Hand-over after the visit to an inspection-vehicle builder.

They need an underwater servo actuator: one sealed rotary joint that takes position commands over RS485. It will drive small manipulators, camera tilts and tools on remotely operated vehicles. They and two similar customers would take about 600 a year.

**Duty**
- Hold 1 kg at 100 mm from the axis: 1.0 N m continuous, 2.5 N m for short moves.
- 250 deg/s unloaded, with endless rotation.
- Know the true output angle at power-up, without a homing move.
- 12 V supply, about 8 W at continuous torque.

**Sea**
- Salt water, 0 to 35 °C, 500 m working depth, 750 m proof.
- The crew must renew the rotating seal on deck with hand tools, without exposing the electronics.

**What it must fit**
- Bracket plates 35 mm apart on the broad sides, with pairs of M3 screws 24 mm apart. On the narrow sides, plates 52 mm apart, pairs 12.5 mm apart. In both cases the two pairs are 74 mm apart along the axis. The plates stop behind the output flange.
- A front plate with four M3 on a 14 x 26 mm rectangle, 26 upright, and one in its middle, 23 mm from the output axis toward the cable.
- Their tools bolt to eight M3 on a 28 mm circle.
- Their cable is 6 mm polyurethane with four cores (12 V, ground, A, B). It leaves through a narrow side. The vehicle terminates the bus.
- No more than 95 mm long and 75 mm wide, free cable excluded.
- Under 500 g in air.

**Cost**
Factory cost no more than EUR 280.

**Who makes it**
We are a small marine-equipment firm with machining, assembly and a pressure chamber. Suppliers cover sheet metal, castings, forgings, plastics and rubber moulding, printing, gears, heat treatment, plating, anodising and electronics.

# The design

## What the sea and the payload ask

The payload needs 1 kg x 9.81 x 0.1 m = 0.98 N m. Sea pressure is 5.0 MPa at 500 m and 7.5 MPa at 750 m. On an 8 mm shaft that is 250 N and 380 N, always inward. The brackets fix a 52 x 35 section. Their 74 mm pitch, with holes 2.5 mm from each end, gives a body 79 long.

## Dry case, parallel motor, spur gears

| Choice | Alternative | Why it loses |
|---|---|---|
| Dry case, thick walls | Oil-filled, pressure-balanced | Thin walls, but a compensator to keep full, and brushes and electronics in oil |
| Motor beside the shaft's tail | Motor in line | Gears and thrust bearing end at 47.3 mm; a 25 mm motor then reaches 72.3. The end wall starts at 73.2, so no board fits, and the motor hides the shaft's end from an encoder |
| Four spur stages, 281:1 | 100:1 strain-wave set | 6 mN m x 100 x 0.7 = 0.42 N m, too little; a larger motor and the set itself work against EUR 280 |
| 6061-T6 case | 316 or titanium | The housing alone is about 64 cm³, or 510 g in steel; titanium stock and slow milling work against the cost |

The gear centres put the output 10 mm off the body's middle and the motor 9.95 mm to the other side.

## Keeping 750 m of water out

The cavity is 43 x 20.5, which leaves broad walls of 7.25 mm. As a beam with free ends, such a wall sees 0.75 x 5.0 x (43/7.25)² = 132 MPa at 500 m and 198 at 750 m, against a yield of 276. Floor and cover support it further. The 4.5 mm narrow walls take bending from the broad ones at the corners, so those corners, whose stress is not worked out yet, need a finite-element sum before the proof test and strain gauges in the chamber.

There are three leak paths; no outside screw reaches the dry space.

- **Shaft:** a polyethylene ring, energised by an O-ring, runs on the 8 mm track. The sea presses it against a 1.4 mm wall that is part of the housing. Polyethylene spares the unhardened shaft. The gland opens to the front, under a pressed acetal cup.
- **Cover:** a 1.2 mm cord in a 0.95 mm groove, squeezed 21%. Water pressure closes this joint. A dowel lets the cover on one way only.
- **Cable:** an O-ring on the flange's spigot, epoxy round jacket and bared cores, and a sleeve fused to the jacket.

## From 6 mN m to 2.5 N m

The motor is a coreless 17 x 25 type, 13,500 rpm. The ratio is 49/9 x 52/12 x 52/12 x 33/12 = 281. I take 75% efficiency and 0.11 N m of seal drag.

| | Needed | Available |
|---|---|---|
| Continuous | 1.0 N m | 6 mN m x 281 x 0.75 − 0.11 = 1.15 |
| Peak, 1.5 A limit | 2.5 N m | 12.6 mN m x 281 x 0.75 − 0.11 = 2.55 |
| Speed | 250 deg/s | about 275 idling, 195 at rated torque |

The first three stages are module 0.3. The output mesh is module 0.5 and 6 wide, because with the seal's drag it carries 2.61 N m / 8.25 mm = 316 N. A hob cannot run out beside a larger wheel, so each compound gear is a pinion with its wheel pressed on.

The third and first gears share one stepped pin. If only the gear case held it, the third gear's loads would bend it to about 850 MPa at peak torque. A 2 mm plate behind that gear brings this down to about 335.

## Shaft, thrust and disc

One 316 shaft runs from disc to encoder magnet, so no gear play lies between the disc and its measured angle. A 688 and a 695 bearing, 23.8 mm apart, take the side loads.

A 695 has a static rating of about 430 N, and only about half of that is usable along the axis, less than the sea's 250 N. So the push goes through its inner ring, a spacer and a shim into a thrust bearing rated 940 N. From there it passes through the motor case and end plate to two M2.5 screws. The shaft lies off the middle, so at 380 N the nearer screw takes 380 x 29.2 / 39.7 = 280 N, or 82 MPa on 3.4 mm².

The disc sits on a 1:5 taper, drawn up by an M4 screw. At 2 N m the screw pulls about 2,500 N, and with friction of 0.1 the taper holds 2,500 x 0.1 x 3.7 mm / 0.2 = 4.6 N m without play. The taper also leads the seal on. A square sets the disc's angle.

## Pieces at 600 a year

Casting tools for the case would spread over few parts, and pores could leak. Bar stock needs neither tool nor impregnation.

| Pieces | Material | Process and what it asks |
|---|---|---|
| Housing, rear cover | 6061-T6, hard anodised | Milled; cavity corners R4.25, sealing faces cut from open sides |
| Gear case, pin plate, motor case, end plate | 6061-T6 | Milled; gear rooms, pin seats and the holes for the dowels between the cases in one set-up |
| Output disc | 6061-T6, anodised | Turned, then milled and tapped |
| Output shaft, bearing spacer | 316 | Turned, ground; shaft steps fall toward the tail |
| Middle pin, pinions, three wheels | 16MnCr5 | Turned, gears hobbed, hardened, ground |
| First wheel | Brass | Hobbed; its teeth carry only 9 N at the current limit |
| Magnet carrier | Brass | Turned; non-magnetic |
| Seal retainer | Acetal | Turned, pressed in |
| Cable flange | 6061-T6, anodised | Turned, then milled |
| Cable sleeve | TPU | Injected round flange and cable; one small mould |
| Control board | FR4 | Etched, placed, reflowed |

Bought parts are the motor, bearings, shim, seal ring, O-rings, outer gear pin, dowels, screws, magnet, angle sensor, connector, potting resin, thermal pad and desiccant.

## Board and wires

The board lies behind the motor, whose tags are soldered into it. An angle sensor on it faces the magnet across about 1 mm. A thermal pad passes the bridge's heat to a rib in the cover, and so to the water. The four cores pass the rib in a channel and make a 65 mm service loop, so the plug can be latched with the cover lying beside the housing. Nothing crosses the moving joint.

## Closing it up, and changing the seal

1. Stack shaft, gears and bearings in the gear case with its nose down. Add motor case and end plate, close with two M2 screws and run the core on the bench.
2. Slide the core into the housing until nose and dowel engage, then fit the two long screws.
3. Fit the board, solder the motor, plug in the cable and close the cover with six M2.5 screws.
4. From the front, fit seal, retainer, disc and screw. Taper, square and screw head are bedded in sealant to keep seawater from between aluminium and steel.

To change the seal, undo the M4 screw, jack the disc off its taper with M3 screws in its own threads, and draw the retainer with two picks hooked into its inner groove. The case stays shut.

The screw has no cap, since a glued one would have to be warmed off; grease in its socket keeps silt out. The retainer is pressed only along its front 3 mm and takes an estimated 100 N to draw. Pressed along its whole length, it would take about 230.

## Check against the brief

| Target | Verdict |
|---|---|
| 1.0 / 2.5 N m | To be tested; 1.15 / 2.55 worked, so the peak has only 2% in hand. If it falls short, or the second seal's drag eats that up, the 1.5 A limit must rise and the gears be worked out again for it |
| 250 deg/s unloaded | To be tested; about 275 worked |
| Endless turn, angle at power-up | Met; no stop, and an absolute sensor reads the output shaft |
| 12 V, about 8 W | To be tested; 0.63 A x 12 V = 7.5 W for the motor, up to 0.6 W for the logic |
| 500 m, 750 m proof | To be tested in the chamber |
| Salt water, 0 to 35 °C | To be tested at rated torque in warm water, and by a long soak: 316 can pit under a seal, and the shaft would then need a more resistant alloy |
| 95 x 75 mm | Met: 83.5 x 67 |
| Brackets, front plate, tool circle | Met at the screws: pairs 24 and 12.5 apart, 79 − 2 x 2.5 = 74 along the axis; four on 14 x 26 round one at 13 + 10 = 23 from the output axis; eight on a 28 circle; the front plate needs a cut-out round the disc, and the cable-side plate one round the cable flange. The disc overhangs one narrow side by 1 mm, ahead of the plates |
| Cable and bus | Met; 6 mm cable, four cores, no terminator |
| Under 500 g | Met by estimate, 370 to 410 g; to be weighed |
| Seal change on deck | Not met, and to be tested once changed; it is reached from the front with hand tools and the case shut, but with the seal out a 0.2 mm gap round the shaft leads inside, so the recess must be dried first. Before release, a light second seal must keep that gap shut; its room and drag have to be worked out, as the peak has so little in hand |
| EUR 280 | Not costed, and open until quotes for 600 a year are added up; bar stock, spur gears, a standard motor and common bearings serve it |

Weak spots still open:

- I estimate 0.8 degrees of backlash at the disc. The loop measures it but cannot remove it. The vehicle builder has yet to be asked whether their cameras and tools can bear it.
- Tooth flanks reach an estimated 1,700 MPa at peak torque, above the roughly 1,500 that case-hardened steel endures; at 1.0 N m it is 1,700 x √(1.11 / 2.61) = 1,110. How many peaks the gears last has to be worked out, then tested; if too few, the output mesh must be wider.

One is a danger to people: there is no brake. Without power a load sinks, damped only while the board can short the motor, and on deck it could come down on a hand. The board needs a switch across the motor's tags that closes by itself when power fails; its room on the board has to be worked out, and the sinking speed tested.

The model below still lacks this switch and the second shaft seal. I will not release it until both are in.

design.py (build123d, millimetres) builds the pieces and their assembly, and ends with product, the parts list, where each made piece names the folder of its shop programs. Its other words: bodies: what moves as one, the first standing still; joins: how the copies of a body hold; joints: a tree, each at 0 in the pose drawn; couples: gears, screws, belts and cables; cables: drawn only; order: each copy with the way it comes from, and how far; show: about six seconds of the product at work; in_place: wound, tied or threaded where it sits; yearly: how many are made in a year; spec: the ratings, loads, sizes and flows of such a product; drives: what moves each axis; tools: tool points with their payload; tolerances: datums, sizes and fits that matter, by piece. Part 1 of 2:

FILE: design.py
"""Subsea bus servo: a four-stage servo core in a dry pressure case, with a sealed disc shaft.

Pieces along the shaft are built with Z toward the disc, X away from the cable and Y up.
A station is a distance behind the housing's front face.
"""
import math

from build123d import *


# Case
WIDTH, HEIGHT = 52, 35
HOUSING_LENGTH, COVER_LENGTH = 58, 21
EDGE_RADIUS, EDGE_BREAK, SEAM_BREAK = 1, 0.3, 0.15
OUTPUT_X = 10
LEAD_IN, WIDE_LEAD_IN, SEAL_LEAD_ANGLE = 0.3, 0.5, 60

# Threads
PITCH = {2: 0.4, 2.5: 0.45, 3: 0.5, 4: 0.7}
CLEARANCE = {2: 2.4, 2.5: 2.9, 3: 3.4}
DRILL_POINT = 140
MOUTH = 0.1
KNURL_PITCH, KNURL_DEPTH = 0.8, 0.1

# Mounting holes, M3
MOUNT_DEPTH, MOUNT_INSET = 6, 2.5
BROAD_PITCH, NARROW_PITCH = 24, 12.5
FRONT_CENTRE, FRONT_PITCH = -13, (14, 26)
FRONT_HOLES = [(FRONT_CENTRE, 0)] + [(FRONT_CENTRE + i * FRONT_PITCH[0] / 2, j * FRONT_PITCH[1] / 2) for i in (-1, 1) for j in (-1, 1)]

# Cover joint
SCREW_INSET = 2.25
COVER_SCREWS = [(i * (WIDTH / 2 - SCREW_INSET), j * (HEIGHT / 2 - SCREW_INSET)) for j in (-1, 1) for i in (-j, 0, j)]
NOTCH_WIDTH, NOTCH_DEPTH = 6, 3.7
COVER_SCREW_LENGTH, COVER_THREAD = 22, 6
CAVITY, CAVITY_RADIUS = (43, 20.5), 4.25
GROOVE_LAND, GROOVE_WIDTH, GROOVE_DEPTH, COVER_CORD = 0.85, 1.6, 0.95, 1.2
COVER_STEP, COVER_DEPTH = 5.5, 15.2
BOARD_ROOM_END, BOARD_ROOM_RADIUS = -19, 6
DOWEL = (2, 12)  # ISO 2338: diameter, length
KEY_AT, KEY_SEAT, KEY_HOLE = (12, HEIGHT / 2 - SCREW_INSET), 6, 2.5  # a dowel that lets the cover on one way only

# Shaft seal, fitted from the front against a wall of the housing
SHAFT_D, LIP_D = 8, 8.4
RECESS_D, RECESS = 18, 7.8
GLAND_D, GLAND_FROM, GLAND_WIDTH, GLAND_LEAD_IN = 12.9, 8.5, 2.2, 0.4  # the groove of a rotary slipper ring: shaft + 4.9, 2.2 wide
GLAND_TO = GLAND_FROM + GLAND_WIDTH
SEAL_RING_D, SEAL_RING_WIDTH, SEAL_CORD = 10, 2, 1.8
RETAINER_LENGTH, RETAINER_FLOOR, RETAINER_INSIDE, RETAINER_BORE, RETAINER_NOSE_D, RETAINER_PRESS = 7.3, 0.8, 15.6, 8.2, 12.7, 0.08
RETAINER_BAND, RETAINER_WAIST_D, GRIP_D, GRIP_WIDTH = 3, 17.8, 16.6, 1.5  # pressed only along its front, and drawn by two picks in the grip groove
NOSE_D, NOSE_BORE_AT, FLOOR = 18, 12.1, 14.7

# Output disc
DISC_D, DISC_THICKNESS, DISC_GAP = 34, 4, 0.5
DISC_CIRCLE, DISC_HOLES, DISC_ANGLE = 28, 8, 22.5
HEAD_SINK = 1.3  # from the disc's face to the countersink of its screw
HUB_D, HUB_LENGTH, DISC_HOLE, COUNTERSINK_D, DISC_HEAD_D, DISC_SCREW_LENGTH = 15, 7, 5, 9.2, 8.96, 10
HEAD_AT = DISC_THICKNESS - HEAD_SINK

# The disc's screw draws it onto a 1:5 taper, which holds 4.5 N m without play and leads the seal on; the square sets the disc's angle
TAPER, TAPER_FROM, TAPER_TO = 1 / 5, 1.8, 7.1
SQUARE, SQUARE_RADIUS, SQUARE_PLAY, DRAW = 5.7, 1.5, 0.1, 0.3  # DRAW: room left to draw the taper up
SHAFT_FROM, SHAFT_THREAD = -0.5, 9
RELIEF_D, RELIEF_MOUTH_D, RELIEF_DEPTH = 4.2, 4.6, 2.3  # clears the head and the thread's run-out of the ISO 10642 screw

# Gears: module, teeth, profile shift, thinning for backlash
MOTOR_PINION, FIRST_WHEEL = (0.3, 9, 0.35, 0.02), (0.3, 49, -0.35, 0.02)
SMALL_PINION, STEEL_WHEEL = (0.3, 12, 0.35, 0.01), (0.3, 52, -0.35, 0.01)
THIRD_PINION, OUTPUT_WHEEL = (0.5, 12, 0.4, 0.01), (0.5, 33, -0.4, 0.01)
PRESSURE_ANGLE = 20


def tip_d(gear):
    return gear[0] * (gear[1] + 2 + 2 * gear[2])


def ratio(pinion, wheel):
    return -wheel[1] / pinion[1]


def centres(pinion, wheel):
    return pinion[0] * (pinion[1] + wheel[1]) / 2


MIDDLE_X = OUTPUT_X - centres(THIRD_PINION, OUTPUT_WHEEL)
OUTER_X = MIDDLE_X - centres(SMALL_PINION, STEEL_WHEEL)
MOTOR_X = MIDDLE_X - centres(MOTOR_PINION, FIRST_WHEEL)

# Stations of the core
NOSE_AT, MAIN_BEARING_AT, CEILING, STEP, PARTING, MOTOR_CASE_AT = 12.3, 13.2, 18.2, 24.6, 28.7, 30.7
BRIDGE_FROM, BRIDGE_TO, DECK, MOTOR_AT, MOTOR_CASE_END = 33.2, 35.2, 37.5, 40, 57.5
END_PLAY = 0.1

# Gear pins
PIN_D, PIN_PLAY, PIN_SEAT_PLAY, PIN_PRESS, OUTER_PIN, OUTER_PIN_SEAT = 2.01, 0.05, 0.02, 0.01, 16, 6.3
OUTER_PIN_ROOM = 0.4  # behind the outer pin, whose length is js14 as in DIN 6325
THIRD_BORE, THIRD_PLAY, MIDDLE_PRESS, PIN_PLATE_PLAY, PIN_COLLAR_D, PIN_COLLAR = 3, 0.03, 0.016, 0.01, 4.6, 0.3
MIDDLE_PIN_FROM, MIDDLE_PIN_STEP, MIDDLE_PIN_TO = 14.9, 30.8, 39.7
PIN_LEAD_IN, SMALL_BREAK, LEDGE, PILOT_OVERRUN = 0.2, 0.1, 0.25, 0.6
THIRD_JOURNAL_D, OUTER_PIN_TO = THIRD_BORE - THIRD_PLAY, STEP - OUTER_PIN_SEAT + OUTER_PIN

# Compound gears: teeth length, seat diameter, seat length, interference, bore; wheel width
FIRST, SECOND, THIRD = (4.8, 3, 1.7, 0.02, PIN_D + PIN_PLAY), (6.3, 3, 2.1, 0.016, PIN_D + PIN_PLAY), (6.3, 5, 3.7, 0.016, THIRD_BORE)
FIRST_WIDTH, SECOND_WIDTH, THIRD_WIDTH = 1.5, 2, 3.6
FIRST_AT, SECOND_AT, THIRD_AT = MIDDLE_PIN_STEP + END_PLAY, STEP + END_PLAY, CEILING + PIN_COLLAR + END_PLAY

# The shaft runs in one piece from the disc to the encoder's magnet; a thrust bearing at its tail takes the sea's push
MAIN_BEARING, TAIL_BEARING = (8, 10.6, 16, 5), (5, 7.6, 13, 4)  # 688 and 695: bore, inner ring, outside, width
THRUST_BEARING, THRUST_WASHER, THRUST_CLEAR = (5, 12, 4), 1.2, 5.2  # F5-12M: bore, outside, height
SHIM = (5, 10, 0.3)  # DIN 988, picked for 0.02 to 0.05 of end play
SPACER_LENGTH, SPACER_NOSE_D, SPACER_NOSE, SLIP = 1.5, 7.2, 0.5, 0.02
COLLAR_D, STUB_D, SEAT_SHORT, K5 = 10.2, 6, 0.2, 0.004  # K5: the middle of a k5 seat
OUTPUT_BORE, OUTPUT_PRESS, OUTPUT_HUB, OUTPUT_WIDTH = 7, 0.016, 0.4, 6
OUTPUT_AT, SPACER_AT = CEILING + OUTPUT_HUB, DECK + TAIL_BEARING[3]
THRUST_AT = SPACER_AT + SPACER_LENGTH + SHIM[2]
THRUST_FLOOR = THRUST_AT + THRUST_BEARING[2]
CARRIER_AT, SHAFT_TO, CARRIER_BORE_D, CARRIER_PRESS = 48, 54, 4, 0.02
CARRIER_D, CARRIER_BORE, CARRIER_LENGTH = 8, 7.5, 15.2
MAGNET_D, MAGNET_LENGTH, MAGNET_SEAT, MAGNET_PLAY = 6, 2.5, 2, 0.05

# Core cases: closed on the bench by the core screws, then held to the housing's floor by the long ones
CORE, CORE_RADIUS = (42.6, 20.1), 4.1
CORE_SCREWS, CORE_SCREW_LENGTH, CORE_THREAD = [(i * 17.6, -i * 7.8) for i in (-1, 1)], 35, 4.5
CORE_DOWELS, DOWEL_SEAT, DOWEL_PLAY = [(i * 19.5, -i * 5) for i in (-1, 1)], 5, 0.02
FLOOR_SCREWS, FLOOR_SCREW_LENGTH, FLOOR_THREAD = [(i * 18.5, i * 7.2) for i in (-1, 1)], 50, 5.5
FLOOR_DOWEL, FLOOR_DOWEL_X, FLOOR_DOWEL_SEAT, FLOOR_DOWEL_HOLE = (4, 8), -17, 6, (4.05, 2.5)
PILOT_PLAY = 0.02
OUTPUT_ROOM_D, WHEEL_ROOM_D, THIRD_ROOM_D, SECOND_ROOM_D, FIRST_ROOM_D, SHAFT_ROOM_D = 17.6, 16.5, 8, 6, 15.5, 14
NOSE_BORE, SHAFT_WINDOW, PINION_WINDOW, TAIL_LIP_D, SENSOR_BAY_AT = 13.6, 7, 5, 8.4, 49.5
MOTOR_BAY_D, SENSOR_BAY_D, BAY_LINK, MOTOR_SEAT = 17.2, 16, 6, 2
MOTOR_HEAD_D = 4.2
PLATE_THICKNESS, PLATE_PILOT, PLATE_PLAY, PLATE_WINDOW, PLATE_LEAD_IN, POST_D, POST_THREAD = 2.5, 1.5, 0.15, 10, 0.4, 4.4, 4.5
PLATE_END = MOTOR_CASE_END + PLATE_THICKNESS

# Motor
MOTOR_D, MOTOR_LENGTH, MOTOR_PILOT_D, MOTOR_PILOT, MOTOR_SHAFT_D = 17, 25, 6, 1, 1.5
MOTOR_SCREW_PITCH, MOTOR_THREAD, MOTOR_PINION_AT, MOTOR_PINION_WIDTH = 12, 3, 35.5, 2
TAG_PITCH, TAG_D, TAG_LENGTH, TAG_HOLE = 13, 1, 3.7, 1.2
MOTOR_SCREWS = [(MOTOR_X, j * MOTOR_SCREW_PITCH / 2) for j in (-1, 1)]

# Board
BOARD_AT, BOARD_THICKNESS, BOARD_FROM, BOARD_TO, BOARD_WIDTH, BOARD_RADIUS = 66.5, 1.2, -15.5, 20.5, 19.4, 5
BOARD_SCREWS, BOARD_HOLE = [(-1, -7), (8, 7)], 2.2
BOARD_BACK = BOARD_AT + BOARD_THICKNESS
SENSOR = (4.9, 3.9, 1.75)  # SO-8
SOCKET_X, SOCKET, SOCKET_PITCH = 15, (6.1, 9.75, 2), 1.5  # Pico-Lock 1.5, four ways
PLUG, PLUG_ENTRY = (5.5, 5.8, 1.4), 4
LATCH_GAP, LATCH_ARM, BARB, BARB_AT = 0.4, 0.5, 0.3, 3
BRIDGE_X, BRIDGE_HEIGHT, PAD, PAD_Y, PAD_SQUEEZE = -5.8, 1.6, (5, 12, 2), -3, 0.5
RIB_AT = BOARD_BACK + BRIDGE_HEIGHT + PAD[2] - PAD_SQUEEZE
RIB_FROM, RIB_TO = BRIDGE_X - PAD[0] / 2, BRIDGE_X + PAD[0] / 2
ENTRY_BAY_WIDTH, ENTRY_BAY_RADIUS, CHANNEL_Y, CHANNEL = 19, 5, -6, (14, 2.5)
ENTRY_BAY = ((BOARD_ROOM_END + RIB_FROM) / 2, (RIB_FROM - BOARD_ROOM_END, ENTRY_BAY_WIDTH, ENTRY_BAY_RADIUS))
LOOP_BAY = ((RIB_TO + CAVITY[0] / 2) / 2, (CAVITY[0] / 2 - RIB_TO, CAVITY[1], BOARD_ROOM_RADIUS))

# Cable entry
PORT_AT, FLANGE_PITCH, FLANGE_THICKNESS, FLANGE_RADIUS, EAR_RADIUS = 67, 20, 3, 8, 3
SLEEVE_ROOT_D, SLEEVE_END_D, SLEEVE_END, SLEEVE_CHAMFER, CABLE_D = 10.2, 9.6, 14, 1, 6
SLEEVE_SEAT_D, SLEEVE_SEAT = 11, 1
PORT_D, PORT_DEPTH, SPIGOT_PLAY, SPIGOT_LENGTH, FLANGE_THREAD = 11, 8, 0.12, 4, 5.8  # the anodising takes 0.08 of the play
PORT_GROOVE_D, PORT_GROOVE_FROM, PORT_GROOVE_WIDTH, PORT_RING, PORT_CORD = 8.6, 1, 2, 8.5, 1.5
FLANGE_NECK_D, FLANGE_NECK_END, FLANGE_BORE, CORE_EXIT_D = 8.4, 7.5, 6.5, 5.3
ANCHOR_D, ANCHOR_FROM, ANCHOR_WIDTH = 7.8, 4.5, 1.5
POTTING_FROM, JACKET_END, WIRE_D, WIRE_PITCH = -3, 1.5, 1.1, 1.2
LOOP_X, LOOP_RADIUS, RETURN_X, RETURN_RISE = 11, 8.8, 5, 1.8
WAYS = (-1.5, -0.5, 0.5, 1.5)
DESICCANT_D, DESICCANT_THICKNESS = 10, 2

UP = (Align.CENTER, Align.CENTER, Align.MIN)
DOWN = (Align.CENTER, Align.CENTER, Align.MAX)


def half_section(*points):
    """The half section of a round piece, from (diameter, z) corners."""
    with BuildSketch(Plane.XZ) as section:
        with BuildLine():
            Polyline(*[(d / 2, z) for d, z in points], close=True)
        make_face()
    return section.sketch


def point_length(d):
    return d / 2 / math.tan(math.radians(DRILL_POINT / 2))


def drilled_depth(size, depth):
    """Depth of a tap drill's full diameter under a blind thread."""
    return depth + 1.6 * PITCH[size]


def tapped(size, depth):
    """The room of a blind tapped hole, down from z = 0."""
    core, drilled = size - PITCH[size], drilled_depth(size, depth)
    with BuildPart() as hole:
        revolve(half_section((0, 0), (size + 2 * MOUTH, 0), (size, -MOUTH), (size, -depth), (core, -depth), (core, -drilled), (0, -drilled - point_length(core))), Axis.Z)
    return hole.part


def lead_in(d, size=LEAD_IN, angle=90):
    """The room of a chamfer at a hole's mouth, down from z = 0."""
    with BuildPart() as cone:
        Cone(d / 2 - size, d / 2 + size, 2 * size / math.tan(math.radians(angle / 2)), align=DOWN)
    return cone.part


def pilot_d(d):
    """The drill that goes before a pin's reamer."""
    return round(d) - 2 * LEDGE


def pin_seat(d, depth):
    """The room of a reamed seat, down from z = 0; the pin stops on the ledge that the drill leaves."""
    pilot, drilled = pilot_d(d), depth + PILOT_OVERRUN
    with BuildPart() as hole:
        revolve(half_section(
            (0, 0), (d + 2 * PIN_LEAD_IN, 0), (d, -PIN_LEAD_IN), (d, -depth), (pilot, -depth), (pilot, -drilled), (0, -drilled - point_length(pilot))), Axis.Z)
    return hole.part


def taper_d(station):
    return SHAFT_D - (TAPER_TO - station) * TAPER


def facing_back(z):
    """A face at z that looks toward the rear; its Y is the piece's -Y."""
    return Plane((0, 0, z), x_dir=(1, 0, 0), z_dir=(0, 0, -1))


def flipped(points):
    return [(x, -y) for x, y in points]


def flank(gear):
    """(radius, half tooth angle) from the root to the tip of an involute tooth."""
    module, teeth, shift, thinner = gear
    alpha = math.radians(PRESSURE_ANGLE)
    pitch, tip = module * teeth / 2, tip_d(gear) / 2
    base, root = pitch * math.cos(alpha), tip - 2.25 * module
    thickness = module * (math.pi / 2 + 2 * shift * math.tan(alpha)) - thinner

    def half(r):
        roll = math.acos(min(base / r, 1))
        return math.degrees(thickness / 2 / pitch + math.tan(alpha) - alpha - math.tan(roll) + roll)

    start = max(base, root + 0.2 * module)
    return [(r, half(r)) for r in (root, start, (start + tip) / 2, tip)]


def polar(r, degrees):
    return r * math.cos(math.radians(degrees)), r * math.sin(math.radians(degrees))


def toothed(gear):
    """The outline of a spur gear, with a tooth on +X."""
    (root, _), *curve = flank(gear)
    (foot, wide), step = curve[0], 360 / gear[1]
    with BuildSketch() as outline:
        with BuildLine():
            for k in range(gear[1]):
                for side in (-1, 1):
                    ThreePointArc(*[polar(r, k * step + side * a) for r, a in curve])
                Line(*[polar(curve[-1][0], k * step + side * curve[-1][1]) for side in (-1, 1)])
                ThreePointArc(polar(foot, k * step + wide), polar(root, (k + 0.5) * step), polar(foot, (k + 1) * step - wide))
        make_face()
    return outline.sketch


def side_faces(z):
    """The four long faces at z, each with the pitch of its two mounting holes."""
    broad = [(Plane((0, j * HEIGHT / 2, z), x_dir=(1, 0, 0), z_dir=(0, j, 0)), BROAD_PITCH) for j in (-1, 1)]
    narrow = [(Plane((i * WIDTH / 2, 0, z), x_dir=(0, 1, 0), z_dir=(i, 0, 0)), NARROW_PITCH) for i in (-1, 1)]
    return broad + narrow


def notch_angle(x, y):
    """The way in which a cover screw's notch runs out."""
    return math.copysign(90 if x == 0 else 45 if x > 0 else 135, y)


def grown(size, radius, by):
    return size[0] + 2 * by, size[1] + 2 * by, radius + by


def make_housing():
    with BuildPart() as housing:
        with BuildSketch():
            RectangleRounded(WIDTH, HEIGHT, EDGE_RADIUS)
        extrude(amount=-HOUSING_LENGTH)
        chamfer(housing.edges().group_by(Axis.Z)[-1], EDGE_BREAK)
        chamfer(housing.edges().group_by(Axis.Z)[0], SEAM_BREAK)
        # Cavity for the core, and the face groove round it
        with BuildSketch(Plane.XY.offset(-HOUSING_LENGTH)):
            RectangleRounded(*CAVITY, CAVITY_RADIUS)
        extrude(amount=HOUSING_LENGTH - FLOOR, mode=Mode.SUBTRACT)
        chamfer(housing.faces().sort_by(Axis.Z)[0].inner_wires().edges(), LEAD_IN)
        with BuildSketch(Plane.XY.offset(-HOUSING_LENGTH)):
            RectangleRounded(*grown(CAVITY, CAVITY_RADIUS, GROOVE_LAND + GROOVE_WIDTH))
            RectangleRounded(*grown(CAVITY, CAVITY_RADIUS, GROOVE_LAND), mode=Mode.SUBTRACT)
        extrude(amount=GROOVE_DEPTH, mode=Mode.SUBTRACT)
        # Recess for hub and retainer, seal gland, the wall behind it, and the bore that centres the core
        shaft_bore = half_section(
            (0, 0), (RECESS_D + 2 * LEAD_IN, 0), (RECESS_D, -LEAD_IN), (RECESS_D, -RECESS), (GLAND_D + 2 * GLAND_LEAD_IN, -RECESS),
            (GLAND_D, -RECESS - GLAND_LEAD_IN / math.tan(math.radians(SEAL_LEAD_ANGLE / 2))), (GLAND_D, -GLAND_TO), (LIP_D, -GLAND_TO),
            (LIP_D, -NOSE_BORE_AT), (NOSE_D, -NOSE_BORE_AT), (NOSE_D, -FLOOR), (0, -FLOOR))
        revolve(shaft_bore.moved(Location((OUTPUT_X, 0))), Axis((OUTPUT_X, 0, 0), (0, 0, 1)), mode=Mode.SUBTRACT)
        # Holes for the dowels of core and cover
        with Locations((FLOOR_DOWEL_X, 0, -FLOOR)):
            Cylinder(FLOOR_DOWEL_HOLE[0] / 2, FLOOR_DOWEL_HOLE[1], align=UP, mode=Mode.SUBTRACT)
        with Locations(facing_back(-HOUSING_LENGTH)), Locations(*flipped([KEY_AT])):
            add(pin_seat(DOWEL[0], KEY_SEAT), mode=Mode.SUBTRACT)
        # Blind threads: core, cover, and the user's brackets
        with Locations(facing_back(-FLOOR)), Locations(*flipped(FLOOR_SCREWS)):
            add(tapped(2.5, FLOOR_THREAD), mode=Mode.SUBTRACT)
        with Locations(facing_back(-HOUSING_LENGTH)), Locations(*COVER_SCREWS):
            add(tapped(2.5, COVER_THREAD), mode=Mode.SUBTRACT)
        with Locations(*FRONT_HOLES):
            add(tapped(3, MOUNT_DEPTH), mode=Mode.SUBTRACT)
        for face, pitch in side_faces(-MOUNT_INSET):
            with Locations(face), GridLocations(pitch, 0, 2, 1):
                add(tapped(3, MOUNT_DEPTH), mode=Mode.SUBTRACT)
    return housing.part


def make_rear_cover():
    port = Plane((-WIDTH / 2, 0, HOUSING_LENGTH - PORT_AT), x_dir=(0, 1, 0), z_dir=(-1, 0, 0))
    with BuildPart() as cover:
        with BuildSketch():
            RectangleRounded(WIDTH, HEIGHT, EDGE_RADIUS)
        extrude(amount=-COVER_LENGTH)
        chamfer(cover.edges().group_by(Axis.Z)[-1], SEAM_BREAK)
        chamfer(cover.edges().group_by(Axis.Z)[0], EDGE_BREAK)
        # Room for the core's end, then for the board and wires
        with BuildSketch():
            RectangleRounded(*CAVITY, CAVITY_RADIUS)
        extrude(amount=-COVER_STEP, mode=Mode.SUBTRACT)
        chamfer(cover.faces().sort_by(Axis.Z)[-1].inner_wires().edges(), WIDE_LEAD_IN)
        with BuildSketch(), Locations(((BOARD_ROOM_END + CAVITY[0] / 2) / 2, 0)):
            RectangleRounded(CAVITY[0] / 2 - BOARD_ROOM_END, CAVITY[1], BOARD_ROOM_RADIUS)
        extrude(amount=HOUSING_LENGTH - RIB_AT, mode=Mode.SUBTRACT)
        # Two bays for the wires; the rib between them takes the bridge's heat to the water, and a channel leads the wires past it
        with BuildSketch():
            for x, outline in (ENTRY_BAY, LOOP_BAY):
                with Locations((x, 0)):
                    RectangleRounded(*outline)
            with Locations((BRIDGE_X, CHANNEL_Y)):
                Rectangle(*CHANNEL)
        extrude(amount=-COVER_DEPTH, mode=Mode.SUBTRACT)
        with Locations(KEY_AT):
            Hole(KEY_HOLE / 2, DOWEL[1] - KEY_SEAT + PILOT_OVERRUN)
        # Screw holes, with open notches for the heads
        with BuildSketch(Plane.XY.offset(-COVER_LENGTH)):
            for x, y in COVER_SCREWS:
                with Locations(Location((x, y), notch_angle(x, y))), Locations((NOTCH_WIDTH / 2, 0)):
                    SlotCenterToCenter(NOTCH_WIDTH, NOTCH_WIDTH)
        extrude(amount=NOTCH_DEPTH, mode=Mode.SUBTRACT)
        with Locations(*COVER_SCREWS):
            Hole(CLEARANCE[2.5] / 2)
        # Cable port
        with Locations(port):
            Cylinder(PORT_D / 2, PORT_DEPTH, align=DOWN, mode=Mode.SUBTRACT)
            add(lead_in(PORT_D, WIDE_LEAD_IN, SEAL_LEAD_ANGLE), mode=Mode.SUBTRACT)
            with GridLocations(FLANGE_PITCH, 0, 2, 1):
                add(tapped(3, FLANGE_THREAD), mode=Mode.SUBTRACT)
        for face, pitch in side_faces(MOUNT_INSET - COVER_LENGTH):
            with Locations(face), GridLocations(pitch, 0, 2, 1):
                add(tapped(3, MOUNT_DEPTH), mode=Mode.SUBTRACT)
    return cover.part


def make_output_disc():
    """z = 0 is the disc's back."""
    d, t, e = DISC_D, DISC_THICKNESS, SEAM_BREAK
    mouth, throat = taper_d(HUB_LENGTH - DISC_GAP), TAPER_FROM - DRAW
    with BuildPart() as disc:
        revolve(half_section(
            (DISC_HOLE, -DISC_GAP - throat), (taper_d(throat), -DISC_GAP - throat), (mouth, -HUB_LENGTH),
            (HUB_D - 2 * LEAD_IN, -HUB_LENGTH), (HUB_D, LEAD_IN - HUB_LENGTH), (HUB_D, 0), (d - 2 * e, 0), (d, e), (d, t - e), (d - 2 * e, t),
            (COUNTERSINK_D + 2 * LEAD_IN, t), (COUNTERSINK_D, t - LEAD_IN), (COUNTERSINK_D, HEAD_AT),
            (DISC_HOLE, HEAD_AT - (COUNTERSINK_D - DISC_HOLE) / 2)), Axis.Z)
        # Square that sets the angle
        with BuildSketch(Plane.XY.offset(-DISC_GAP - throat)):
            RectangleRounded(SQUARE, SQUARE, SQUARE_RADIUS)
        extrude(amount=TAPER_FROM - SHAFT_FROM, mode=Mode.SUBTRACT)
        with Locations((0, 0, t)), PolarLocations(DISC_CIRCLE / 2, DISC_HOLES, DISC_ANGLE):
            CounterSinkHole(3 / 2, 3 / 2 + MOUTH, counter_sink_angle=90)
    return disc.part


def shaft_tail():
    """(diameter, station) corners from the collar to the tail: seats of the main bearing, output gear, tail bearing, thrust bearing and carrier."""
    main, gear, tail, thrust, carrier = MAIN_BEARING[0] + K5, OUTPUT_BORE + OUTPUT_PRESS, TAIL_BEARING[0] + K5, THRUST_BEARING[0] - SLIP, CARRIER_BORE_D + CARRIER_PRESS
    c, main_end, gear_end, tail_end = LEAD_IN, CEILING - SEAT_SHORT, OUTPUT_AT + OUTPUT_WIDTH, SPACER_AT - SEAT_SHORT
    return [(main, MAIN_BEARING_AT), (main, main_end - c), (main - c, main_end), (gear, main_end), (gear, gear_end - c), (gear - c, gear_end),
            (STUB_D, gear_end), (STUB_D, DECK), (tail, DECK), (tail, tail_end), (thrust, SPACER_AT), (thrust, CARRIER_AT - c), (thrust - c, CARRIER_AT),
            (carrier, CARRIER_AT), (carrier, SHAFT_TO - c), (carrier - c, SHAFT_TO)]


def make_output_shaft():
    """z = 0 is the end at the disc."""
    corners = [(0, TAPER_FROM), (taper_d(TAPER_FROM), TAPER_FROM), (SHAFT_D, TAPER_TO), (SHAFT_D, NOSE_AT), (COLLAR_D, NOSE_AT),
               (COLLAR_D, MAIN_BEARING_AT), *shaft_tail(), (0, SHAFT_TO)]
    with BuildPart() as shaft:
        revolve(half_section(*[(d, SHAFT_FROM - station) for d, station in corners]), Axis.Z)
        with BuildSketch():
            RectangleRounded(SQUARE - SQUARE_PLAY, SQUARE - SQUARE_PLAY, SQUARE_RADIUS)
        extrude(amount=SHAFT_FROM - TAPER_FROM)
        chamfer(shaft.edges().group_by(Axis.Z)[-1], LEAD_IN)
        add(tapped(4, SHAFT_THREAD), mode=Mode.SUBTRACT)
        CounterSinkHole(RELIEF_D / 2, RELIEF_MOUTH_D / 2, RELIEF_DEPTH, counter_sink_angle=90)
    return shaft.part


def make_seal_retainer():
    """A cup that closes the gland on the sea's side and keeps silt from the seal; z = 0 lies on the recess's floor."""
    rim, nose = RECESS_D + RETAINER_PRESS, RECESS - GLAND_FROM
    waist, waist_end, grip_end = RETAINER_WAIST_D, RETAINER_LENGTH - RETAINER_BAND, RETAINER_FLOOR + GRIP_WIDTH
    with BuildPart() as retainer:
        revolve(half_section(
            (RETAINER_BORE, nose), (RETAINER_NOSE_D, nose), (RETAINER_NOSE_D, 0), (waist - 2 * LEAD_IN, 0), (waist, LEAD_IN), (waist, waist_end),
            (rim, waist_end + (rim - waist) / 2), (rim, RETAINER_LENGTH), (RETAINER_INSIDE, RETAINER_LENGTH), (RETAINER_INSIDE, grip_end),
            (GRIP_D, grip_end), (GRIP_D, RETAINER_FLOOR), (RETAINER_BORE, RETAINER_FLOOR)), Axis.Z)
    return retainer.part


def make_bearing_spacer():
    """Passes the thrust from the tail bearing's inner ring to the thrust bearing."""
    bore, nose = SHIM[0], SPACER_NOSE_D
    with BuildPart() as spacer:
        revolve(half_section((bore, 0), (nose, 0), (nose, -SPACER_NOSE), (SHIM[1], -SPACER_NOSE), (SHIM[1], -SPACER_LENGTH), (bore, -SPACER_LENGTH)), Axis.Z)
    return spacer.part


def make_middle_gear_pin():
    """Axle of the third and first gears; z = 0 is the face of its collar that stops on the gear case."""
    seat, third, c = THIRD_BORE + MIDDLE_PRESS, THIRD_JOURNAL_D, PIN_LEAD_IN
    corners = [(0, MIDDLE_PIN_FROM), (seat - 2 * c, MIDDLE_PIN_FROM), (seat, MIDDLE_PIN_FROM + c), (seat, CEILING), (PIN_COLLAR_D, CEILING),
               (PIN_COLLAR_D, CEILING + PIN_COLLAR), (third, CEILING + PIN_COLLAR), (third, MIDDLE_PIN_STEP - SMALL_BREAK), (third - 2 * SMALL_BREAK, MIDDLE_PIN_STEP),
               (PIN_D, MIDDLE_PIN_STEP), (PIN_D, MIDDLE_PIN_TO - LEAD_IN), (PIN_D - 2 * LEAD_IN, MIDDLE_PIN_TO), (0, MIDDLE_PIN_TO)]
    with BuildPart() as pin:
        revolve(half_section(*[(d, CEILING - station) for d, station in corners]), Axis.Z)
    return pin.part


def make_gear_case():
    """Front section of the core; z = 0 lies on the cavity's floor."""
    def level(station):
        return Plane.XY.offset(FLOOR - station)

    with BuildPart() as case:
        with BuildSketch():
            RectangleRounded(*CORE, CORE_RADIUS)
        extrude(amount=FLOOR - PARTING)
        chamfer(case.edges().group_by(Axis.Z)[-1], WIDE_LEAD_IN)
        # Nose: it centres the shaft in the seal
        with Locations((OUTPUT_X, 0)):
            Cylinder((NOSE_D - PILOT_PLAY) / 2, FLOOR - NOSE_AT, align=UP)
        chamfer(case.edges().group_by(Axis.Z)[-1], WIDE_LEAD_IN)
        # Gear rooms
        with BuildSketch(level(STEP)):
            with Locations((MIDDLE_X, 0)):
                Circle(WHEEL_ROOM_D / 2)
            with Locations((OUTER_X, 0)):
                Circle(SECOND_ROOM_D / 2)
        extrude(amount=STEP - PARTING, mode=Mode.SUBTRACT)
        with BuildSketch(level(CEILING)):
            with Locations((OUTPUT_X, 0)):
                Circle(OUTPUT_ROOM_D / 2)
            with Locations((MIDDLE_X, 0)):
                Circle(THIRD_ROOM_D / 2)
        extrude(amount=CEILING - PARTING, mode=Mode.SUBTRACT)
        # Bearing seat; the outer ring slides in it, so that it takes none of the sea's push
        with Locations((OUTPUT_X, 0, FLOOR - MAIN_BEARING_AT)):
            Cylinder(MAIN_BEARING[2] / 2, MAIN_BEARING[3], align=DOWN, mode=Mode.SUBTRACT)
            Hole(NOSE_BORE / 2)
        with Locations(facing_back(FLOOR - CEILING)):
            with Locations((OUTPUT_X, 0)):
                add(lead_in(MAIN_BEARING[2]), mode=Mode.SUBTRACT)
            with Locations((MIDDLE_X, 0)):
                add(lead_in(THIRD_BORE, PIN_LEAD_IN), mode=Mode.SUBTRACT)
                Hole(THIRD_BORE / 2)
        # Seats of the outer pin and the dowels, and the screws
        with Locations(facing_back(FLOOR - STEP)), Locations((OUTER_X, 0)):
            add(pin_seat(PIN_D - PIN_PRESS, OUTER_PIN_SEAT), mode=Mode.SUBTRACT)
        with Locations((FLOOR_DOWEL_X, 0)):
            add(pin_seat(FLOOR_DOWEL[0], FLOOR_DOWEL_SEAT), mode=Mode.SUBTRACT)
        with Locations(facing_back(FLOOR - PARTING)):
            with Locations(*flipped(CORE_DOWELS)):
                add(pin_seat(DOWEL[0], DOWEL_SEAT), mode=Mode.SUBTRACT)
            with Locations(*flipped(CORE_SCREWS)):
                add(tapped(2, CORE_THREAD), mode=Mode.SUBTRACT)
        with Locations(*FLOOR_SCREWS):
            Hole(CLEARANCE[2.5] / 2)
    return case.part


def make_pin_plate():
    """Lies between the two cases and holds the middle pin close behind the third gear; z = 0 lies on the gear case."""
    with BuildPart() as plate:
        with BuildSketch():
            RectangleRounded(*CORE, CORE_RADIUS)
        extrude(amount=PARTING - MOTOR_CASE_AT)
        for places, d in (([(OUTPUT_X, 0)], SHAFT_WINDOW), ([(OUTER_X, 0)], PINION_WINDOW), (CORE_SCREWS, CLEARANCE[2]), (FLOOR_SCREWS, CLEARANCE[2.5])):
            with Locations(*places):
                Hole(d / 2)
        for places, d in (([(MIDDLE_X, 0)], THIRD_JOURNAL_D + PIN_PLATE_PLAY), (CORE_DOWELS, DOWEL[0] + DOWEL_PLAY)):
            with Locations(*places):
                CounterSinkHole(d / 2, d / 2 + LEAD_IN, counter_sink_angle=90)
    return plate.part


def make_motor_case():
    """Middle section of the core; z = 0 lies on the pin plate."""
    def level(station):
        return Plane.XY.offset(MOTOR_CASE_AT - station)

    rear_seat = PIN_D + PIN_SEAT_PLAY
    with BuildPart() as case:
        with BuildSketch():
            RectangleRounded(*CORE, CORE_RADIUS)
        extrude(amount=MOTOR_CASE_AT - MOTOR_CASE_END)
        # Gear rooms
        with Locations((OUTER_X, 0)):
            Cylinder(WHEEL_ROOM_D / 2, BRIDGE_FROM - MOTOR_CASE_AT, align=DOWN, mode=Mode.SUBTRACT)
        with BuildSketch():
            with Locations((MIDDLE_X, 0)):
                Circle(FIRST_ROOM_D / 2)
            with Locations((OUTPUT_X, 0)):
                Circle(SHAFT_ROOM_D / 2)
        extrude(amount=MOTOR_CASE_AT - DECK, mode=Mode.SUBTRACT)
        # Bays for the motor and the magnet carrier
        with BuildSketch(level(MOTOR_AT)):
            with Locations((MOTOR_X, 0)):
                Circle(MOTOR_BAY_D / 2)
            SlotCenterPoint(((MOTOR_X + MIDDLE_X) / 2, 0), (MIDDLE_X, 0), BAY_LINK)
        extrude(amount=MOTOR_AT - MOTOR_CASE_END, mode=Mode.SUBTRACT)
        with BuildSketch(level(SENSOR_BAY_AT)):
            with Locations((OUTPUT_X, 0)):
                Circle(SENSOR_BAY_D / 2)
            SlotCenterPoint(((OUTPUT_X + MIDDLE_X) / 2, 0), (MIDDLE_X, 0), BAY_LINK)
        extrude(amount=SENSOR_BAY_AT - MOTOR_CASE_END, mode=Mode.SUBTRACT)
        # The motor's pilot bore; the pinion's room runs on under the bridge, and opens toward the first wheel
        with Locations(facing_back(MOTOR_CASE_AT - MOTOR_AT)), Locations((MOTOR_X, 0)):
            Cylinder((MOTOR_PILOT_D + PILOT_PLAY) / 2, MOTOR_SEAT, align=DOWN, mode=Mode.SUBTRACT)
            Cylinder(pilot_d(MOTOR_PILOT_D) / 2, MOTOR_AT - BRIDGE_TO, align=DOWN, mode=Mode.SUBTRACT)
            add(lead_in(MOTOR_PILOT_D + PILOT_PLAY), mode=Mode.SUBTRACT)
        # One bore for the tail bearing, which slides in it, and the thrust bearing on its floor
        with Locations(level(DECK)):
            with Locations((OUTPUT_X, 0)):
                Cylinder(TAIL_BEARING[2] / 2, THRUST_FLOOR - DECK, align=DOWN, mode=Mode.SUBTRACT)
                add(lead_in(TAIL_BEARING[2]), mode=Mode.SUBTRACT)
                Hole(TAIL_LIP_D / 2)
            with Locations((MIDDLE_X, 0)):
                add(lead_in(rear_seat, PIN_LEAD_IN), mode=Mode.SUBTRACT)
                Hole(rear_seat / 2)
        with Locations(level(BRIDGE_FROM)):
            with Locations((OUTER_X, 0)):
                add(pin_seat(rear_seat, OUTER_PIN_TO + OUTER_PIN_ROOM - BRIDGE_FROM), mode=Mode.SUBTRACT)
            with Locations(*MOTOR_SCREWS):
                CounterBoreHole(CLEARANCE[2] / 2, MOTOR_HEAD_D / 2, DECK - BRIDGE_FROM)
        with Locations(*CORE_DOWELS):
            add(pin_seat(DOWEL[0] + DOWEL_PLAY, DOWEL_SEAT + PILOT_OVERRUN), mode=Mode.SUBTRACT)
        for screws, size in ((CORE_SCREWS, 2), (FLOOR_SCREWS, 2.5)):
            with Locations(*screws):
                Hole(CLEARANCE[size] / 2)
    return case.part


def make_core_end_plate():
    """Rear section of the core: it steadies the motor and carries the board; z = 0 lies on the motor case."""
    with BuildPart() as plate:
        with BuildSketch():
            RectangleRounded(*CORE, CORE_RADIUS)
        extrude(amount=-PLATE_THICKNESS)
        chamfer(plate.edges().group_by(Axis.Z)[0], PLATE_LEAD_IN)
        with Locations((OUTPUT_X, 0)):
            Cylinder((SENSOR_BAY_D - PLATE_PLAY) / 2, PLATE_PILOT, align=UP)
        chamfer(plate.edges().group_by(Axis.Z)[-1], LEAD_IN)
        with Locations(*BOARD_SCREWS):
            Cylinder(POST_D / 2, BOARD_AT - MOTOR_CASE_END, align=DOWN)
        with Locations((MOTOR_X, 0)):
            Hole(MOTOR_BAY_D / 2)
        with Locations((OUTPUT_X, 0)):
            Hole(PLATE_WINDOW / 2)
        for screws, size in ((CORE_SCREWS, 2), (FLOOR_SCREWS, 2.5)):
            with Locations(*screws):
                Hole(CLEARANCE[size] / 2)
        with Locations(facing_back(MOTOR_CASE_END - BOARD_AT)), Locations(*flipped(BOARD_SCREWS)):
            add(tapped(2, POST_THREAD), mode=Mode.SUBTRACT)
    return plate.part


def pinion(gear, sizes):
    """A pinion with a seat behind it for its wheel."""
    teeth, seat_d, seat, press, bore = sizes
    with BuildPart() as part:
        extrude(toothed(gear), amount=teeth, dir=(0, 0, -1))
        Cylinder((seat_d + press) / 2, teeth + seat, align=DOWN)
        chamfer(part.edges().group_by(Axis.Z)[0], SMALL_BREAK)
        Hole(bore / 2)
    return part.part


def wheel(gear, width, bore):
    with BuildPart() as part:
        extrude(toothed(gear), amount=width, dir=(0, 0, -1))
        Hole(bore / 2)
        add(lead_in(bore, SMALL_BREAK), mode=Mode.SUBTRACT)
    return part.part


def make_first_pinion():
    return pinion(SMALL_PINION, FIRST)


def make_second_pinion():
    return pinion(SMALL_PINION, SECOND)


def make_third_pinion():
    return pinion(THIRD_PINION, THIRD)


def make_first_wheel():
    return wheel(FIRST_WHEEL, FIRST_WIDTH, FIRST[1])


def make_second_wheel():
    return wheel(STEEL_WHEEL, SECOND_WIDTH, SECOND[1])


def make_third_wheel():
    return wheel(STEEL_WHEEL, THIRD_WIDTH, THIRD[1])


def make_output_gear():
    """z = 0 is the front face of the teeth; the hub bears on the main bearing's inner ring."""
    with BuildPart() as gear:
        extrude(toothed(OUTPUT_WHEEL), amount=OUTPUT_WIDTH, dir=(0, 0, -1))
        Cylinder(COLLAR_D / 2, OUTPUT_HUB, align=UP)
        with Locations((0, 0, OUTPUT_HUB)):
            CounterSinkHole(OUTPUT_BORE / 2, OUTPUT_BORE / 2 + LEAD_IN, counter_sink_angle=90)
    return gear.part


def make_magnet_carrier():
    bore, seat, end = CARRIER_BORE_D, MAGNET_D + MAGNET_PLAY, -CARRIER_LENGTH
    with BuildPart() as carrier:
        revolve(half_section(
            (0, -CARRIER_BORE - point_length(bore)), (bore, -CARRIER_BORE), (bore, -SMALL_BREAK), (bore + 2 * SMALL_BREAK, 0), (CARRIER_D, 0),
            (CARRIER_D, end), (seat, end), (seat, end + MAGNET_SEAT), (0, end + MAGNET_SEAT)), Axis.Z)
    return carrier.part


def flange_corners(by=0):
    """Where the flange's straight sides leave its middle and an ear, in the first quadrant, with the outline grown by so much."""
    slope = math.degrees(math.acos((FLANGE_RADIUS - EAR_RADIUS) / (FLANGE_PITCH / 2)))
    x, y = polar(EAR_RADIUS + by, slope)
    return polar(FLANGE_RADIUS + by, slope), (FLANGE_PITCH / 2 + x, y)


def flange_neck():
    """(diameter, z) corners of the neck from the floor of the sleeve's seat, with the groove that anchors the sleeve."""
    d, anchor_end = FLANGE_NECK_D, ANCHOR_FROM + ANCHOR_WIDTH
    return [(d, FLANGE_THICKNESS - SLEEVE_SEAT), (d, ANCHOR_FROM), (ANCHOR_D, ANCHOR_FROM), (ANCHOR_D, anchor_end), (d, anchor_end), (d, FLANGE_NECK_END)]


def make_cable_flange():
    """Z points out along the cable, from the cover's face."""
    (ax, ay), (bx, by) = flange_corners()
    spigot, groove_end, seat = PORT_D - SPIGOT_PLAY, PORT_GROOVE_FROM + PORT_GROOVE_WIDTH, FLANGE_THICKNESS - SLEEVE_SEAT
    with BuildPart() as flange:
        with BuildSketch():
            Circle(FLANGE_RADIUS)
            with GridLocations(FLANGE_PITCH, 0, 2, 1):
                Circle(EAR_RADIUS)
            Polygon((bx, by), (ax, ay), (-ax, ay), (-bx, by), (-bx, -by), (-ax, -ay), (ax, -ay), (bx, -by), align=None)
        extrude(amount=FLANGE_THICKNESS)
        chamfer(flange.edges().group_by(Axis.Z)[-1], EDGE_BREAK)
        with Locations((0, 0, seat)):
            Cylinder(SLEEVE_SEAT_D / 2, SLEEVE_SEAT, align=UP, mode=Mode.SUBTRACT)
        # Spigot with its O-ring groove, and the neck under the sleeve
        revolve(half_section(
            (0, -SPIGOT_LENGTH), (spigot - 2 * LEAD_IN, -SPIGOT_LENGTH), (spigot, LEAD_IN - SPIGOT_LENGTH), (spigot, -groove_end), (PORT_GROOVE_D, -groove_end),
            (PORT_GROOVE_D, -PORT_GROOVE_FROM), (spigot, -PORT_GROOVE_FROM), (spigot, 0), *flange_neck(), (0, FLANGE_NECK_END)), Axis.Z)
        with Locations((0, 0, FLANGE_NECK_END)):
            CounterBoreHole(CORE_EXIT_D / 2, FLANGE_BORE / 2, FLANGE_NECK_END - POTTING_FROM)
        with GridLocations(FLANGE_PITCH, 0, 2, 1):
            Hole(CLEARANCE[3] / 2)
    return flange.part


def make_cable_sleeve():
    """Moulded over the flange's neck and the cable, so that it fuses with the polyurethane jacket; placed like the flange."""
    with BuildPart() as sleeve:
        revolve(half_section(
            *flange_neck(), (CABLE_D, FLANGE_NECK_END), (CABLE_D, SLEEVE_END), (SLEEVE_END_D - 2 * SLEEVE_CHAMFER, SLEEVE_END),
            (SLEEVE_END_D, SLEEVE_END - SLEEVE_CHAMFER), (SLEEVE_ROOT_D, FLANGE_THICKNESS - SLEEVE_SEAT)), Axis.Z)
    return sleeve.part


def make_control_board():
    """Z points to the rear, so the board's Y is the core's -Y."""
    with BuildPart() as board:
        with BuildSketch():
            with Locations(((BOARD_FROM + BOARD_TO) / 2, 0)):
                RectangleRounded(BOARD_TO - BOARD_FROM, BOARD_WIDTH, BOARD_RADIUS)
            with Locations(*flipped(BOARD_SCREWS)):
                Circle(BOARD_HOLE / 2, mode=Mode.SUBTRACT)
            with Locations((MOTOR_X, 0)), GridLocations(0, TAG_PITCH, 1, 2):
                Circle(TAG_HOLE / 2, mode=Mode.SUBTRACT)
        extrude(amount=BOARD_THICKNESS)
    return board.part


# Bought parts

def make_motor():
    with BuildPart() as motor:
        Cylinder(MOTOR_D / 2, MOTOR_LENGTH, align=DOWN)
        chamfer(motor.edges().filter_by(GeomType.CIRCLE), 0.4)
        Cylinder(MOTOR_PILOT_D / 2, MOTOR_PILOT, align=UP)
        with Locations((0, 0, -MOTOR_LENGTH)), GridLocations(0, TAG_PITCH, 1, 2):
            Cylinder(TAG_D / 2, TAG_LENGTH, align=DOWN)
        with GridLocations(0, MOTOR_SCREW_PITCH, 1, 2):
            Hole(1, MOTOR_THREAD + 0.5)
        revolve(motor_rotor_section(0.1), Axis.Z, mode=Mode.SUBTRACT)
    return motor.part


def motor_rotor_section(gap):
    """Shaft and ironless winding cup, with a gap all round."""
    shaft, cup, wall, g = MOTOR_SHAFT_D + gap / 2, MOTOR_D - 2.4, 0.8, gap
    front, back = -MOTOR_THREAD - 1.5, 3 - MOTOR_LENGTH
    return half_section(
        (0, MOTOR_AT - MOTOR_PINION_AT), (shaft, MOTOR_AT - MOTOR_PINION_AT), (shaft, back + wall + g), (cup - 2 * wall - 2 * g, back + wall + g),
        (cup - 2 * wall - 2 * g, front + g), (cup + 2 * g, front + g), (cup + 2 * g, back - g), (shaft, back - g), (shaft, back - 2 - g), (0, back - 2 - g))


def make_motor_rotor():
    with BuildPart() as rotor:
        revolve(motor_rotor_section(0), Axis.Z)
        extrude(toothed(MOTOR_PINION).moved(Location((0, 0, MOTOR_AT - MOTOR_PINION_AT))), amount=MOTOR_PINION_WIDTH, dir=(0, 0, -1))
    return rotor.part


def ring(outside, bore, length):
    with BuildPart() as part:
        Cylinder(outside / 2, length, align=UP)
        Hole(bore / 2)
    return part.part


def inner_ring(bearing):
    return ring(bearing[1], bearing[0], bearing[3])


def outer_ring(bearing):
    """The outer ring, with its balls and shields."""
    return ring(bearing[2], bearing[1] + 0.1, bearing[3])


def make_thrust_shaft_washer():
    """With its balls and cage."""
    bore, outside, height = THRUST_BEARING
    with BuildPart() as part:
        add(ring(outside, bore, THRUST_WASHER).moved(Location((0, 0, height - THRUST_WASHER))))
        add(ring(outside - 1, bore + 1, height - 2 * THRUST_WASHER).moved(Location((0, 0, THRUST_WASHER))))
    return part.part


def plug_of(d, length, edge):
    with BuildPart() as part:
        Cylinder(d / 2, length, align=UP)
        chamfer(part.edges().filter_by(GeomType.CIRCLE), edge)
    return part.part


def cap_screw(size, length, knurled=False):
    head, key = {2: (3.8, 1.5), 2.5: (4.5, 2), 3: (5.5, 2.5)}[size]
    with BuildPart() as screw:
        Cylinder(head / 2, size, align=UP)
        Cylinder(size / 2, length, align=DOWN)
        chamfer(screw.edges().group_by(Axis.Z)[-1] + screw.edges().group_by(Axis.Z)[0], size / 10)
        if knurled:
            with BuildSketch(), PolarLocations(head / 2, round(math.pi * head / KNURL_PITCH)):
                RegularPolygon(KNURL_DEPTH, 4)
            extrude(amount=0.75 * size, mode=Mode.SUBTRACT)
        with BuildSketch(Plane.XY.offset(size)):
            RegularPolygon(key / 2, 6, major_radius=False)
        extrude(amount=-0.55 * size, mode=Mode.SUBTRACT)
    return screw.part


def make_disc_screw():
    with BuildPart() as screw:
        revolve(half_section(
            (0, 0), (DISC_HEAD_D, 0), (4, (4 - DISC_HEAD_D) / 2), (4, 0.4 - DISC_SCREW_LENGTH), (3.2, -DISC_SCREW_LENGTH), (0, -DISC_SCREW_LENGTH)), Axis.Z)
        with BuildSketch():
            RegularPolygon(2.5 / 2, 6, major_radius=False)
        extrude(amount=-1.6, mode=Mode.SUBTRACT)
    return screw.part


def o_ring(bore, cord):
    with BuildPart() as part:
        Torus((bore + cord) / 2, cord / 2)
    return part.part


def make_cover_o_ring():
    """As it lies in its groove."""
    length, width, radius = grown(CAVITY, CAVITY_RADIUS, GROOVE_LAND + GROOVE_WIDTH / 2)
    with BuildPart() as part:
        with BuildSketch(mode=Mode.PRIVATE) as path:
            RectangleRounded(length, width, radius)
        line = path.sketch.wire()
        with BuildSketch(Plane(line @ 0, z_dir=line % 0)):
            Circle(COVER_CORD / 2)
        sweep(path=line)
    return part.part


def make_thermal_pad():
    with BuildPart() as pad:
        Box(*PAD, align=UP)
    return pad.part


def make_angle_sensor():
    length, width, height = SENSOR
    with BuildPart() as chip:
        Box(length, width, height, align=UP)
        with GridLocations(1.27, width + 1, 4, 2):
            Box(0.4, 1.1, 0.25, align=UP)
    return chip.part


def latch_outline():
    """The plug over its two latch arms, with their barbs; its front is at x = 0."""
    side = PLUG[1] / 2 + LATCH_GAP + LATCH_ARM
    with BuildSketch() as outline:
        Polygon((0, 0), (0, side), (4 * BARB - BARB_AT, side), (-BARB_AT, side + BARB), (-BARB_AT, side), (-PLUG[0], side), (-PLUG[0], 0), align=None)
        mirror(about=Plane.XZ)
    return outline.sketch

def make_bus_socket():
    """Its mouth looks toward -X."""
    with BuildPart() as socket:
        Box(*SOCKET, align=UP)
        floor = Location((PLUG_ENTRY - SOCKET[0] / 2, 0, SOCKET[2] / 2))
        with Locations(floor):
            Box(*PLUG, align=(Align.MAX, Align.CENTER, Align.CENTER), mode=Mode.SUBTRACT)
        extrude(latch_outline().moved(floor), amount=PLUG[2] / 2, dir=(0, 0, 1), mode=Mode.SUBTRACT)
    return socket.part


def make_bus_plug():
    """The latch arms lie in its upper half, so that it enters one way only."""
    with BuildPart() as plug:
        Box(*PLUG, align=(Align.MAX, Align.CENTER, Align.CENTER))
        with BuildSketch():
            add(latch_outline())
            with Locations((-LATCH_ARM, 0)), GridLocations(0, PLUG[1] + LATCH_GAP, 1, 2):
                Rectangle(PLUG[0], LATCH_GAP, align=(Align.MAX, Align.CENTER), mode=Mode.SUBTRACT)
        extrude(amount=PLUG[2] / 2)
    return plug.part


def make_cable_potting():
    """It embeds the jacket's end, and the cores, which are bared and tinned for 3 mm so that no water can run along their strands."""
    with BuildPart() as potting:
        with BuildSketch(Plane.XY.offset(POTTING_FROM)):
            Circle(FLANGE_BORE / 2)
            with GridLocations(WIRE_PITCH, WIRE_PITCH, 2, 2):
                Circle(WIRE_D / 2, mode=Mode.SUBTRACT)
        extrude(amount=FLANGE_NECK_END - POTTING_FROM)
        with Locations((0, 0, JACKET_END)):
            Cylinder(CABLE_D / 2, FLANGE_NECK_END - JACKET_END, align=UP, mode=Mode.SUBTRACT)
    return potting.part


# Places

CASE = Plane((0, 0, HEIGHT / 2), x_dir=(0, 1, 0), z_dir=(1, 0, 0)).location
PORT = Plane((-PORT_AT, -WIDTH / 2, HEIGHT / 2), x_dir=(0, 0, 1), z_dir=(0, -1, 0)).location


def at(station, x=0, y=0, turn=0):
    """A piece that faces the disc."""
    return CASE * Location((x, y, -station), turn)


def back(station, x=0, y=0):
    """A piece that faces the rear."""
    return at(station, x, y) * Location((0, 0, 0), (180, 0, 0))


def spot(station, x=0, y=0):
    return [-station, x, HEIGHT / 2 + y]


DISC_TURN = -2.5
THIRD_TURN = DISC_TURN * ratio(THIRD_PINION, OUTPUT_WHEEL)
SECOND_TURN = THIRD_TURN * ratio(SMALL_PINION, STEEL_WHEEL)
FIRST_TURN = SECOND_TURN * ratio(SMALL_PINION, STEEL_WHEEL)
ROTOR_TURN = FIRST_TURN * ratio(MOTOR_PINION, FIRST_WHEEL)
HALF_TOOTH = 180 / STEEL_WHEEL[1]
PLUG_X = SOCKET_X - SOCKET[0] / 2 + PLUG_ENTRY
PLUG_AT = BOARD_BACK + SOCKET[2] / 2
SEAL_AT = (GLAND_FROM + GLAND_TO) / 2

if __name__ == "__main__":
    short_screw, core_screw, floor_screw = cap_screw(2, 5), cap_screw(2, CORE_SCREW_LENGTH), cap_screw(2.5, FLOOR_SCREW_LENGTH)
    cover_screw, flange_screw = cap_screw(2.5, COVER_SCREW_LENGTH, knurled=True), cap_screw(3, 8, knurled=True)
    dowel = plug_of(*DOWEL, DOWEL[0] / 10)
    assembly = Compound(children=[
        at(0) * make_housing(),  # Housing-1
        at(HOUSING_LENGTH) * make_rear_cover(),  # Rear cover-1
        back(HOUSING_LENGTH - KEY_SEAT, *KEY_AT) * dowel,  # Cover dowel-1
        at(HOUSING_LENGTH - GROOVE_DEPTH / 2) * make_cover_o_ring(),  # Cover O-ring-1
        *[back(HOUSING_LENGTH + COVER_LENGTH - NOTCH_DEPTH, x, y) * cover_screw for x, y in COVER_SCREWS],  # Cover screw, thread lock
        at(HOUSING_LENGTH + COVER_DEPTH, LOOP_X) * plug_of(DESICCANT_D, DESICCANT_THICKNESS, 0.3),  # Desiccant-1
        at(RIB_AT, BRIDGE_X, PAD_Y) * make_thermal_pad(),  # Thermal pad-1
        at(-DISC_GAP, OUTPUT_X, turn=DISC_TURN) * make_output_disc(),  # Output disc-1
        at((COUNTERSINK_D - DISC_HEAD_D) / 2 - DISC_GAP - HEAD_AT, OUTPUT_X) * make_disc_screw(),  # Disc screw, thread lock-1
        at(SHAFT_FROM, OUTPUT_X, turn=DISC_TURN) * make_output_shaft(),  # Output shaft-1
        at(GLAND_TO, OUTPUT_X) * ring(SEAL_RING_D, SHAFT_D, SEAL_RING_WIDTH),  # Shaft seal-1
        at(SEAL_AT, OUTPUT_X) * o_ring(SEAL_RING_D, SEAL_CORD),  # Seal energiser-1
        at(RECESS, OUTPUT_X) * make_seal_retainer(),  # Seal retainer-1
        at(CEILING, OUTPUT_X) * inner_ring(MAIN_BEARING),  # Shaft bearing inner-1
        at(CEILING, OUTPUT_X) * outer_ring(MAIN_BEARING),  # Shaft bearing outer-1
        at(SPACER_AT, OUTPUT_X) * inner_ring(TAIL_BEARING),  # Tail bearing inner-1
        at(SPACER_AT, OUTPUT_X) * outer_ring(TAIL_BEARING),  # Tail bearing outer-1
        at(SPACER_AT, OUTPUT_X) * make_bearing_spacer(),  # Bearing spacer-1
        at(THRUST_AT, OUTPUT_X) * ring(SHIM[1], SHIM[0], SHIM[2]),  # Shim-1
        at(THRUST_FLOOR, OUTPUT_X) * make_thrust_shaft_washer(),  # Thrust bearing shaft washer-1
        at(THRUST_FLOOR, OUTPUT_X) * ring(THRUST_BEARING[1], THRUST_CLEAR, THRUST_WASHER),  # Thrust bearing housing washer-1
        at(FLOOR) * make_gear_case(),  # Gear case-1
        at(FLOOR + FLOOR_DOWEL_SEAT, FLOOR_DOWEL_X) * plug_of(*FLOOR_DOWEL, FLOOR_DOWEL[0] / 10),  # Floor dowel-1
        *[back(PARTING - DOWEL_SEAT, x, y) * dowel for x, y in CORE_DOWELS],  # Core dowel
        *[back(PLATE_END, x, y) * floor_screw for x, y in FLOOR_SCREWS],  # Gear case screw, thread lock
        at(PARTING) * make_pin_plate(),  # Pin plate-1
        at(MOTOR_CASE_AT) * make_motor_case(),  # Motor case-1
        at(MOTOR_AT, MOTOR_X) * make_motor(),  # Motor-1
        at(MOTOR_AT, MOTOR_X, turn=ROTOR_TURN) * make_motor_rotor(),  # Motor rotor-1
        *[at(DECK, x, y) * short_screw for x, y in MOTOR_SCREWS],  # Motor screw, thread lock
        at(CEILING, MIDDLE_X) * make_middle_gear_pin(),  # Middle gear pin-1
        at(OUTER_PIN_TO, OUTER_X) * plug_of(PIN_D, OUTER_PIN, PIN_LEAD_IN),  # Outer gear pin-1
        at(FIRST_AT, MIDDLE_X, turn=FIRST_TURN) * make_first_pinion(),  # First pinion-1
        at(FIRST_AT + FIRST[0], MIDDLE_X, turn=FIRST_TURN) * make_first_wheel(),  # First wheel-1
        at(SECOND_AT, OUTER_X, turn=SECOND_TURN) * make_second_pinion(),  # Second pinion-1
        at(SECOND_AT + SECOND[0], OUTER_X, turn=SECOND_TURN + HALF_TOOTH) * make_second_wheel(),  # Second wheel-1
        at(THIRD_AT, MIDDLE_X, turn=THIRD_TURN) * make_third_pinion(),  # Third pinion-1
        at(THIRD_AT + THIRD[0], MIDDLE_X, turn=THIRD_TURN + HALF_TOOTH) * make_third_wheel(),  # Third wheel-1
        at(OUTPUT_AT, OUTPUT_X, turn=DISC_TURN) * make_output_gear(),  # Output gear-1
        at(CARRIER_AT, OUTPUT_X) * make_magnet_carrier(),  # Magnet carrier-1
        back(CARRIER_AT + CARRIER_LENGTH - MAGNET_SEAT, OUTPUT_X) * plug_of(MAGNET_D, MAGNET_LENGTH, 0.15),  # Encoder magnet-1
        at(MOTOR_CASE_END) * make_core_end_plate(),  # Core end plate-1
        *[back(PLATE_END, x, y) * core_screw for x, y in CORE_SCREWS],  # Core screw, thread lock
        back(BOARD_AT) * make_control_board(),  # Control board-1
        at(BOARD_AT, OUTPUT_X, turn=90) * make_angle_sensor(),  # Encoder chip-1
        back(BOARD_BACK, SOCKET_X) * make_bus_socket(),  # Bus socket-1
        back(PLUG_AT, PLUG_X) * make_bus_plug(),  # Bus plug-1
        *[back(BOARD_BACK, x, y) * short_screw for x, y in BOARD_SCREWS],  # Board screw, thread lock
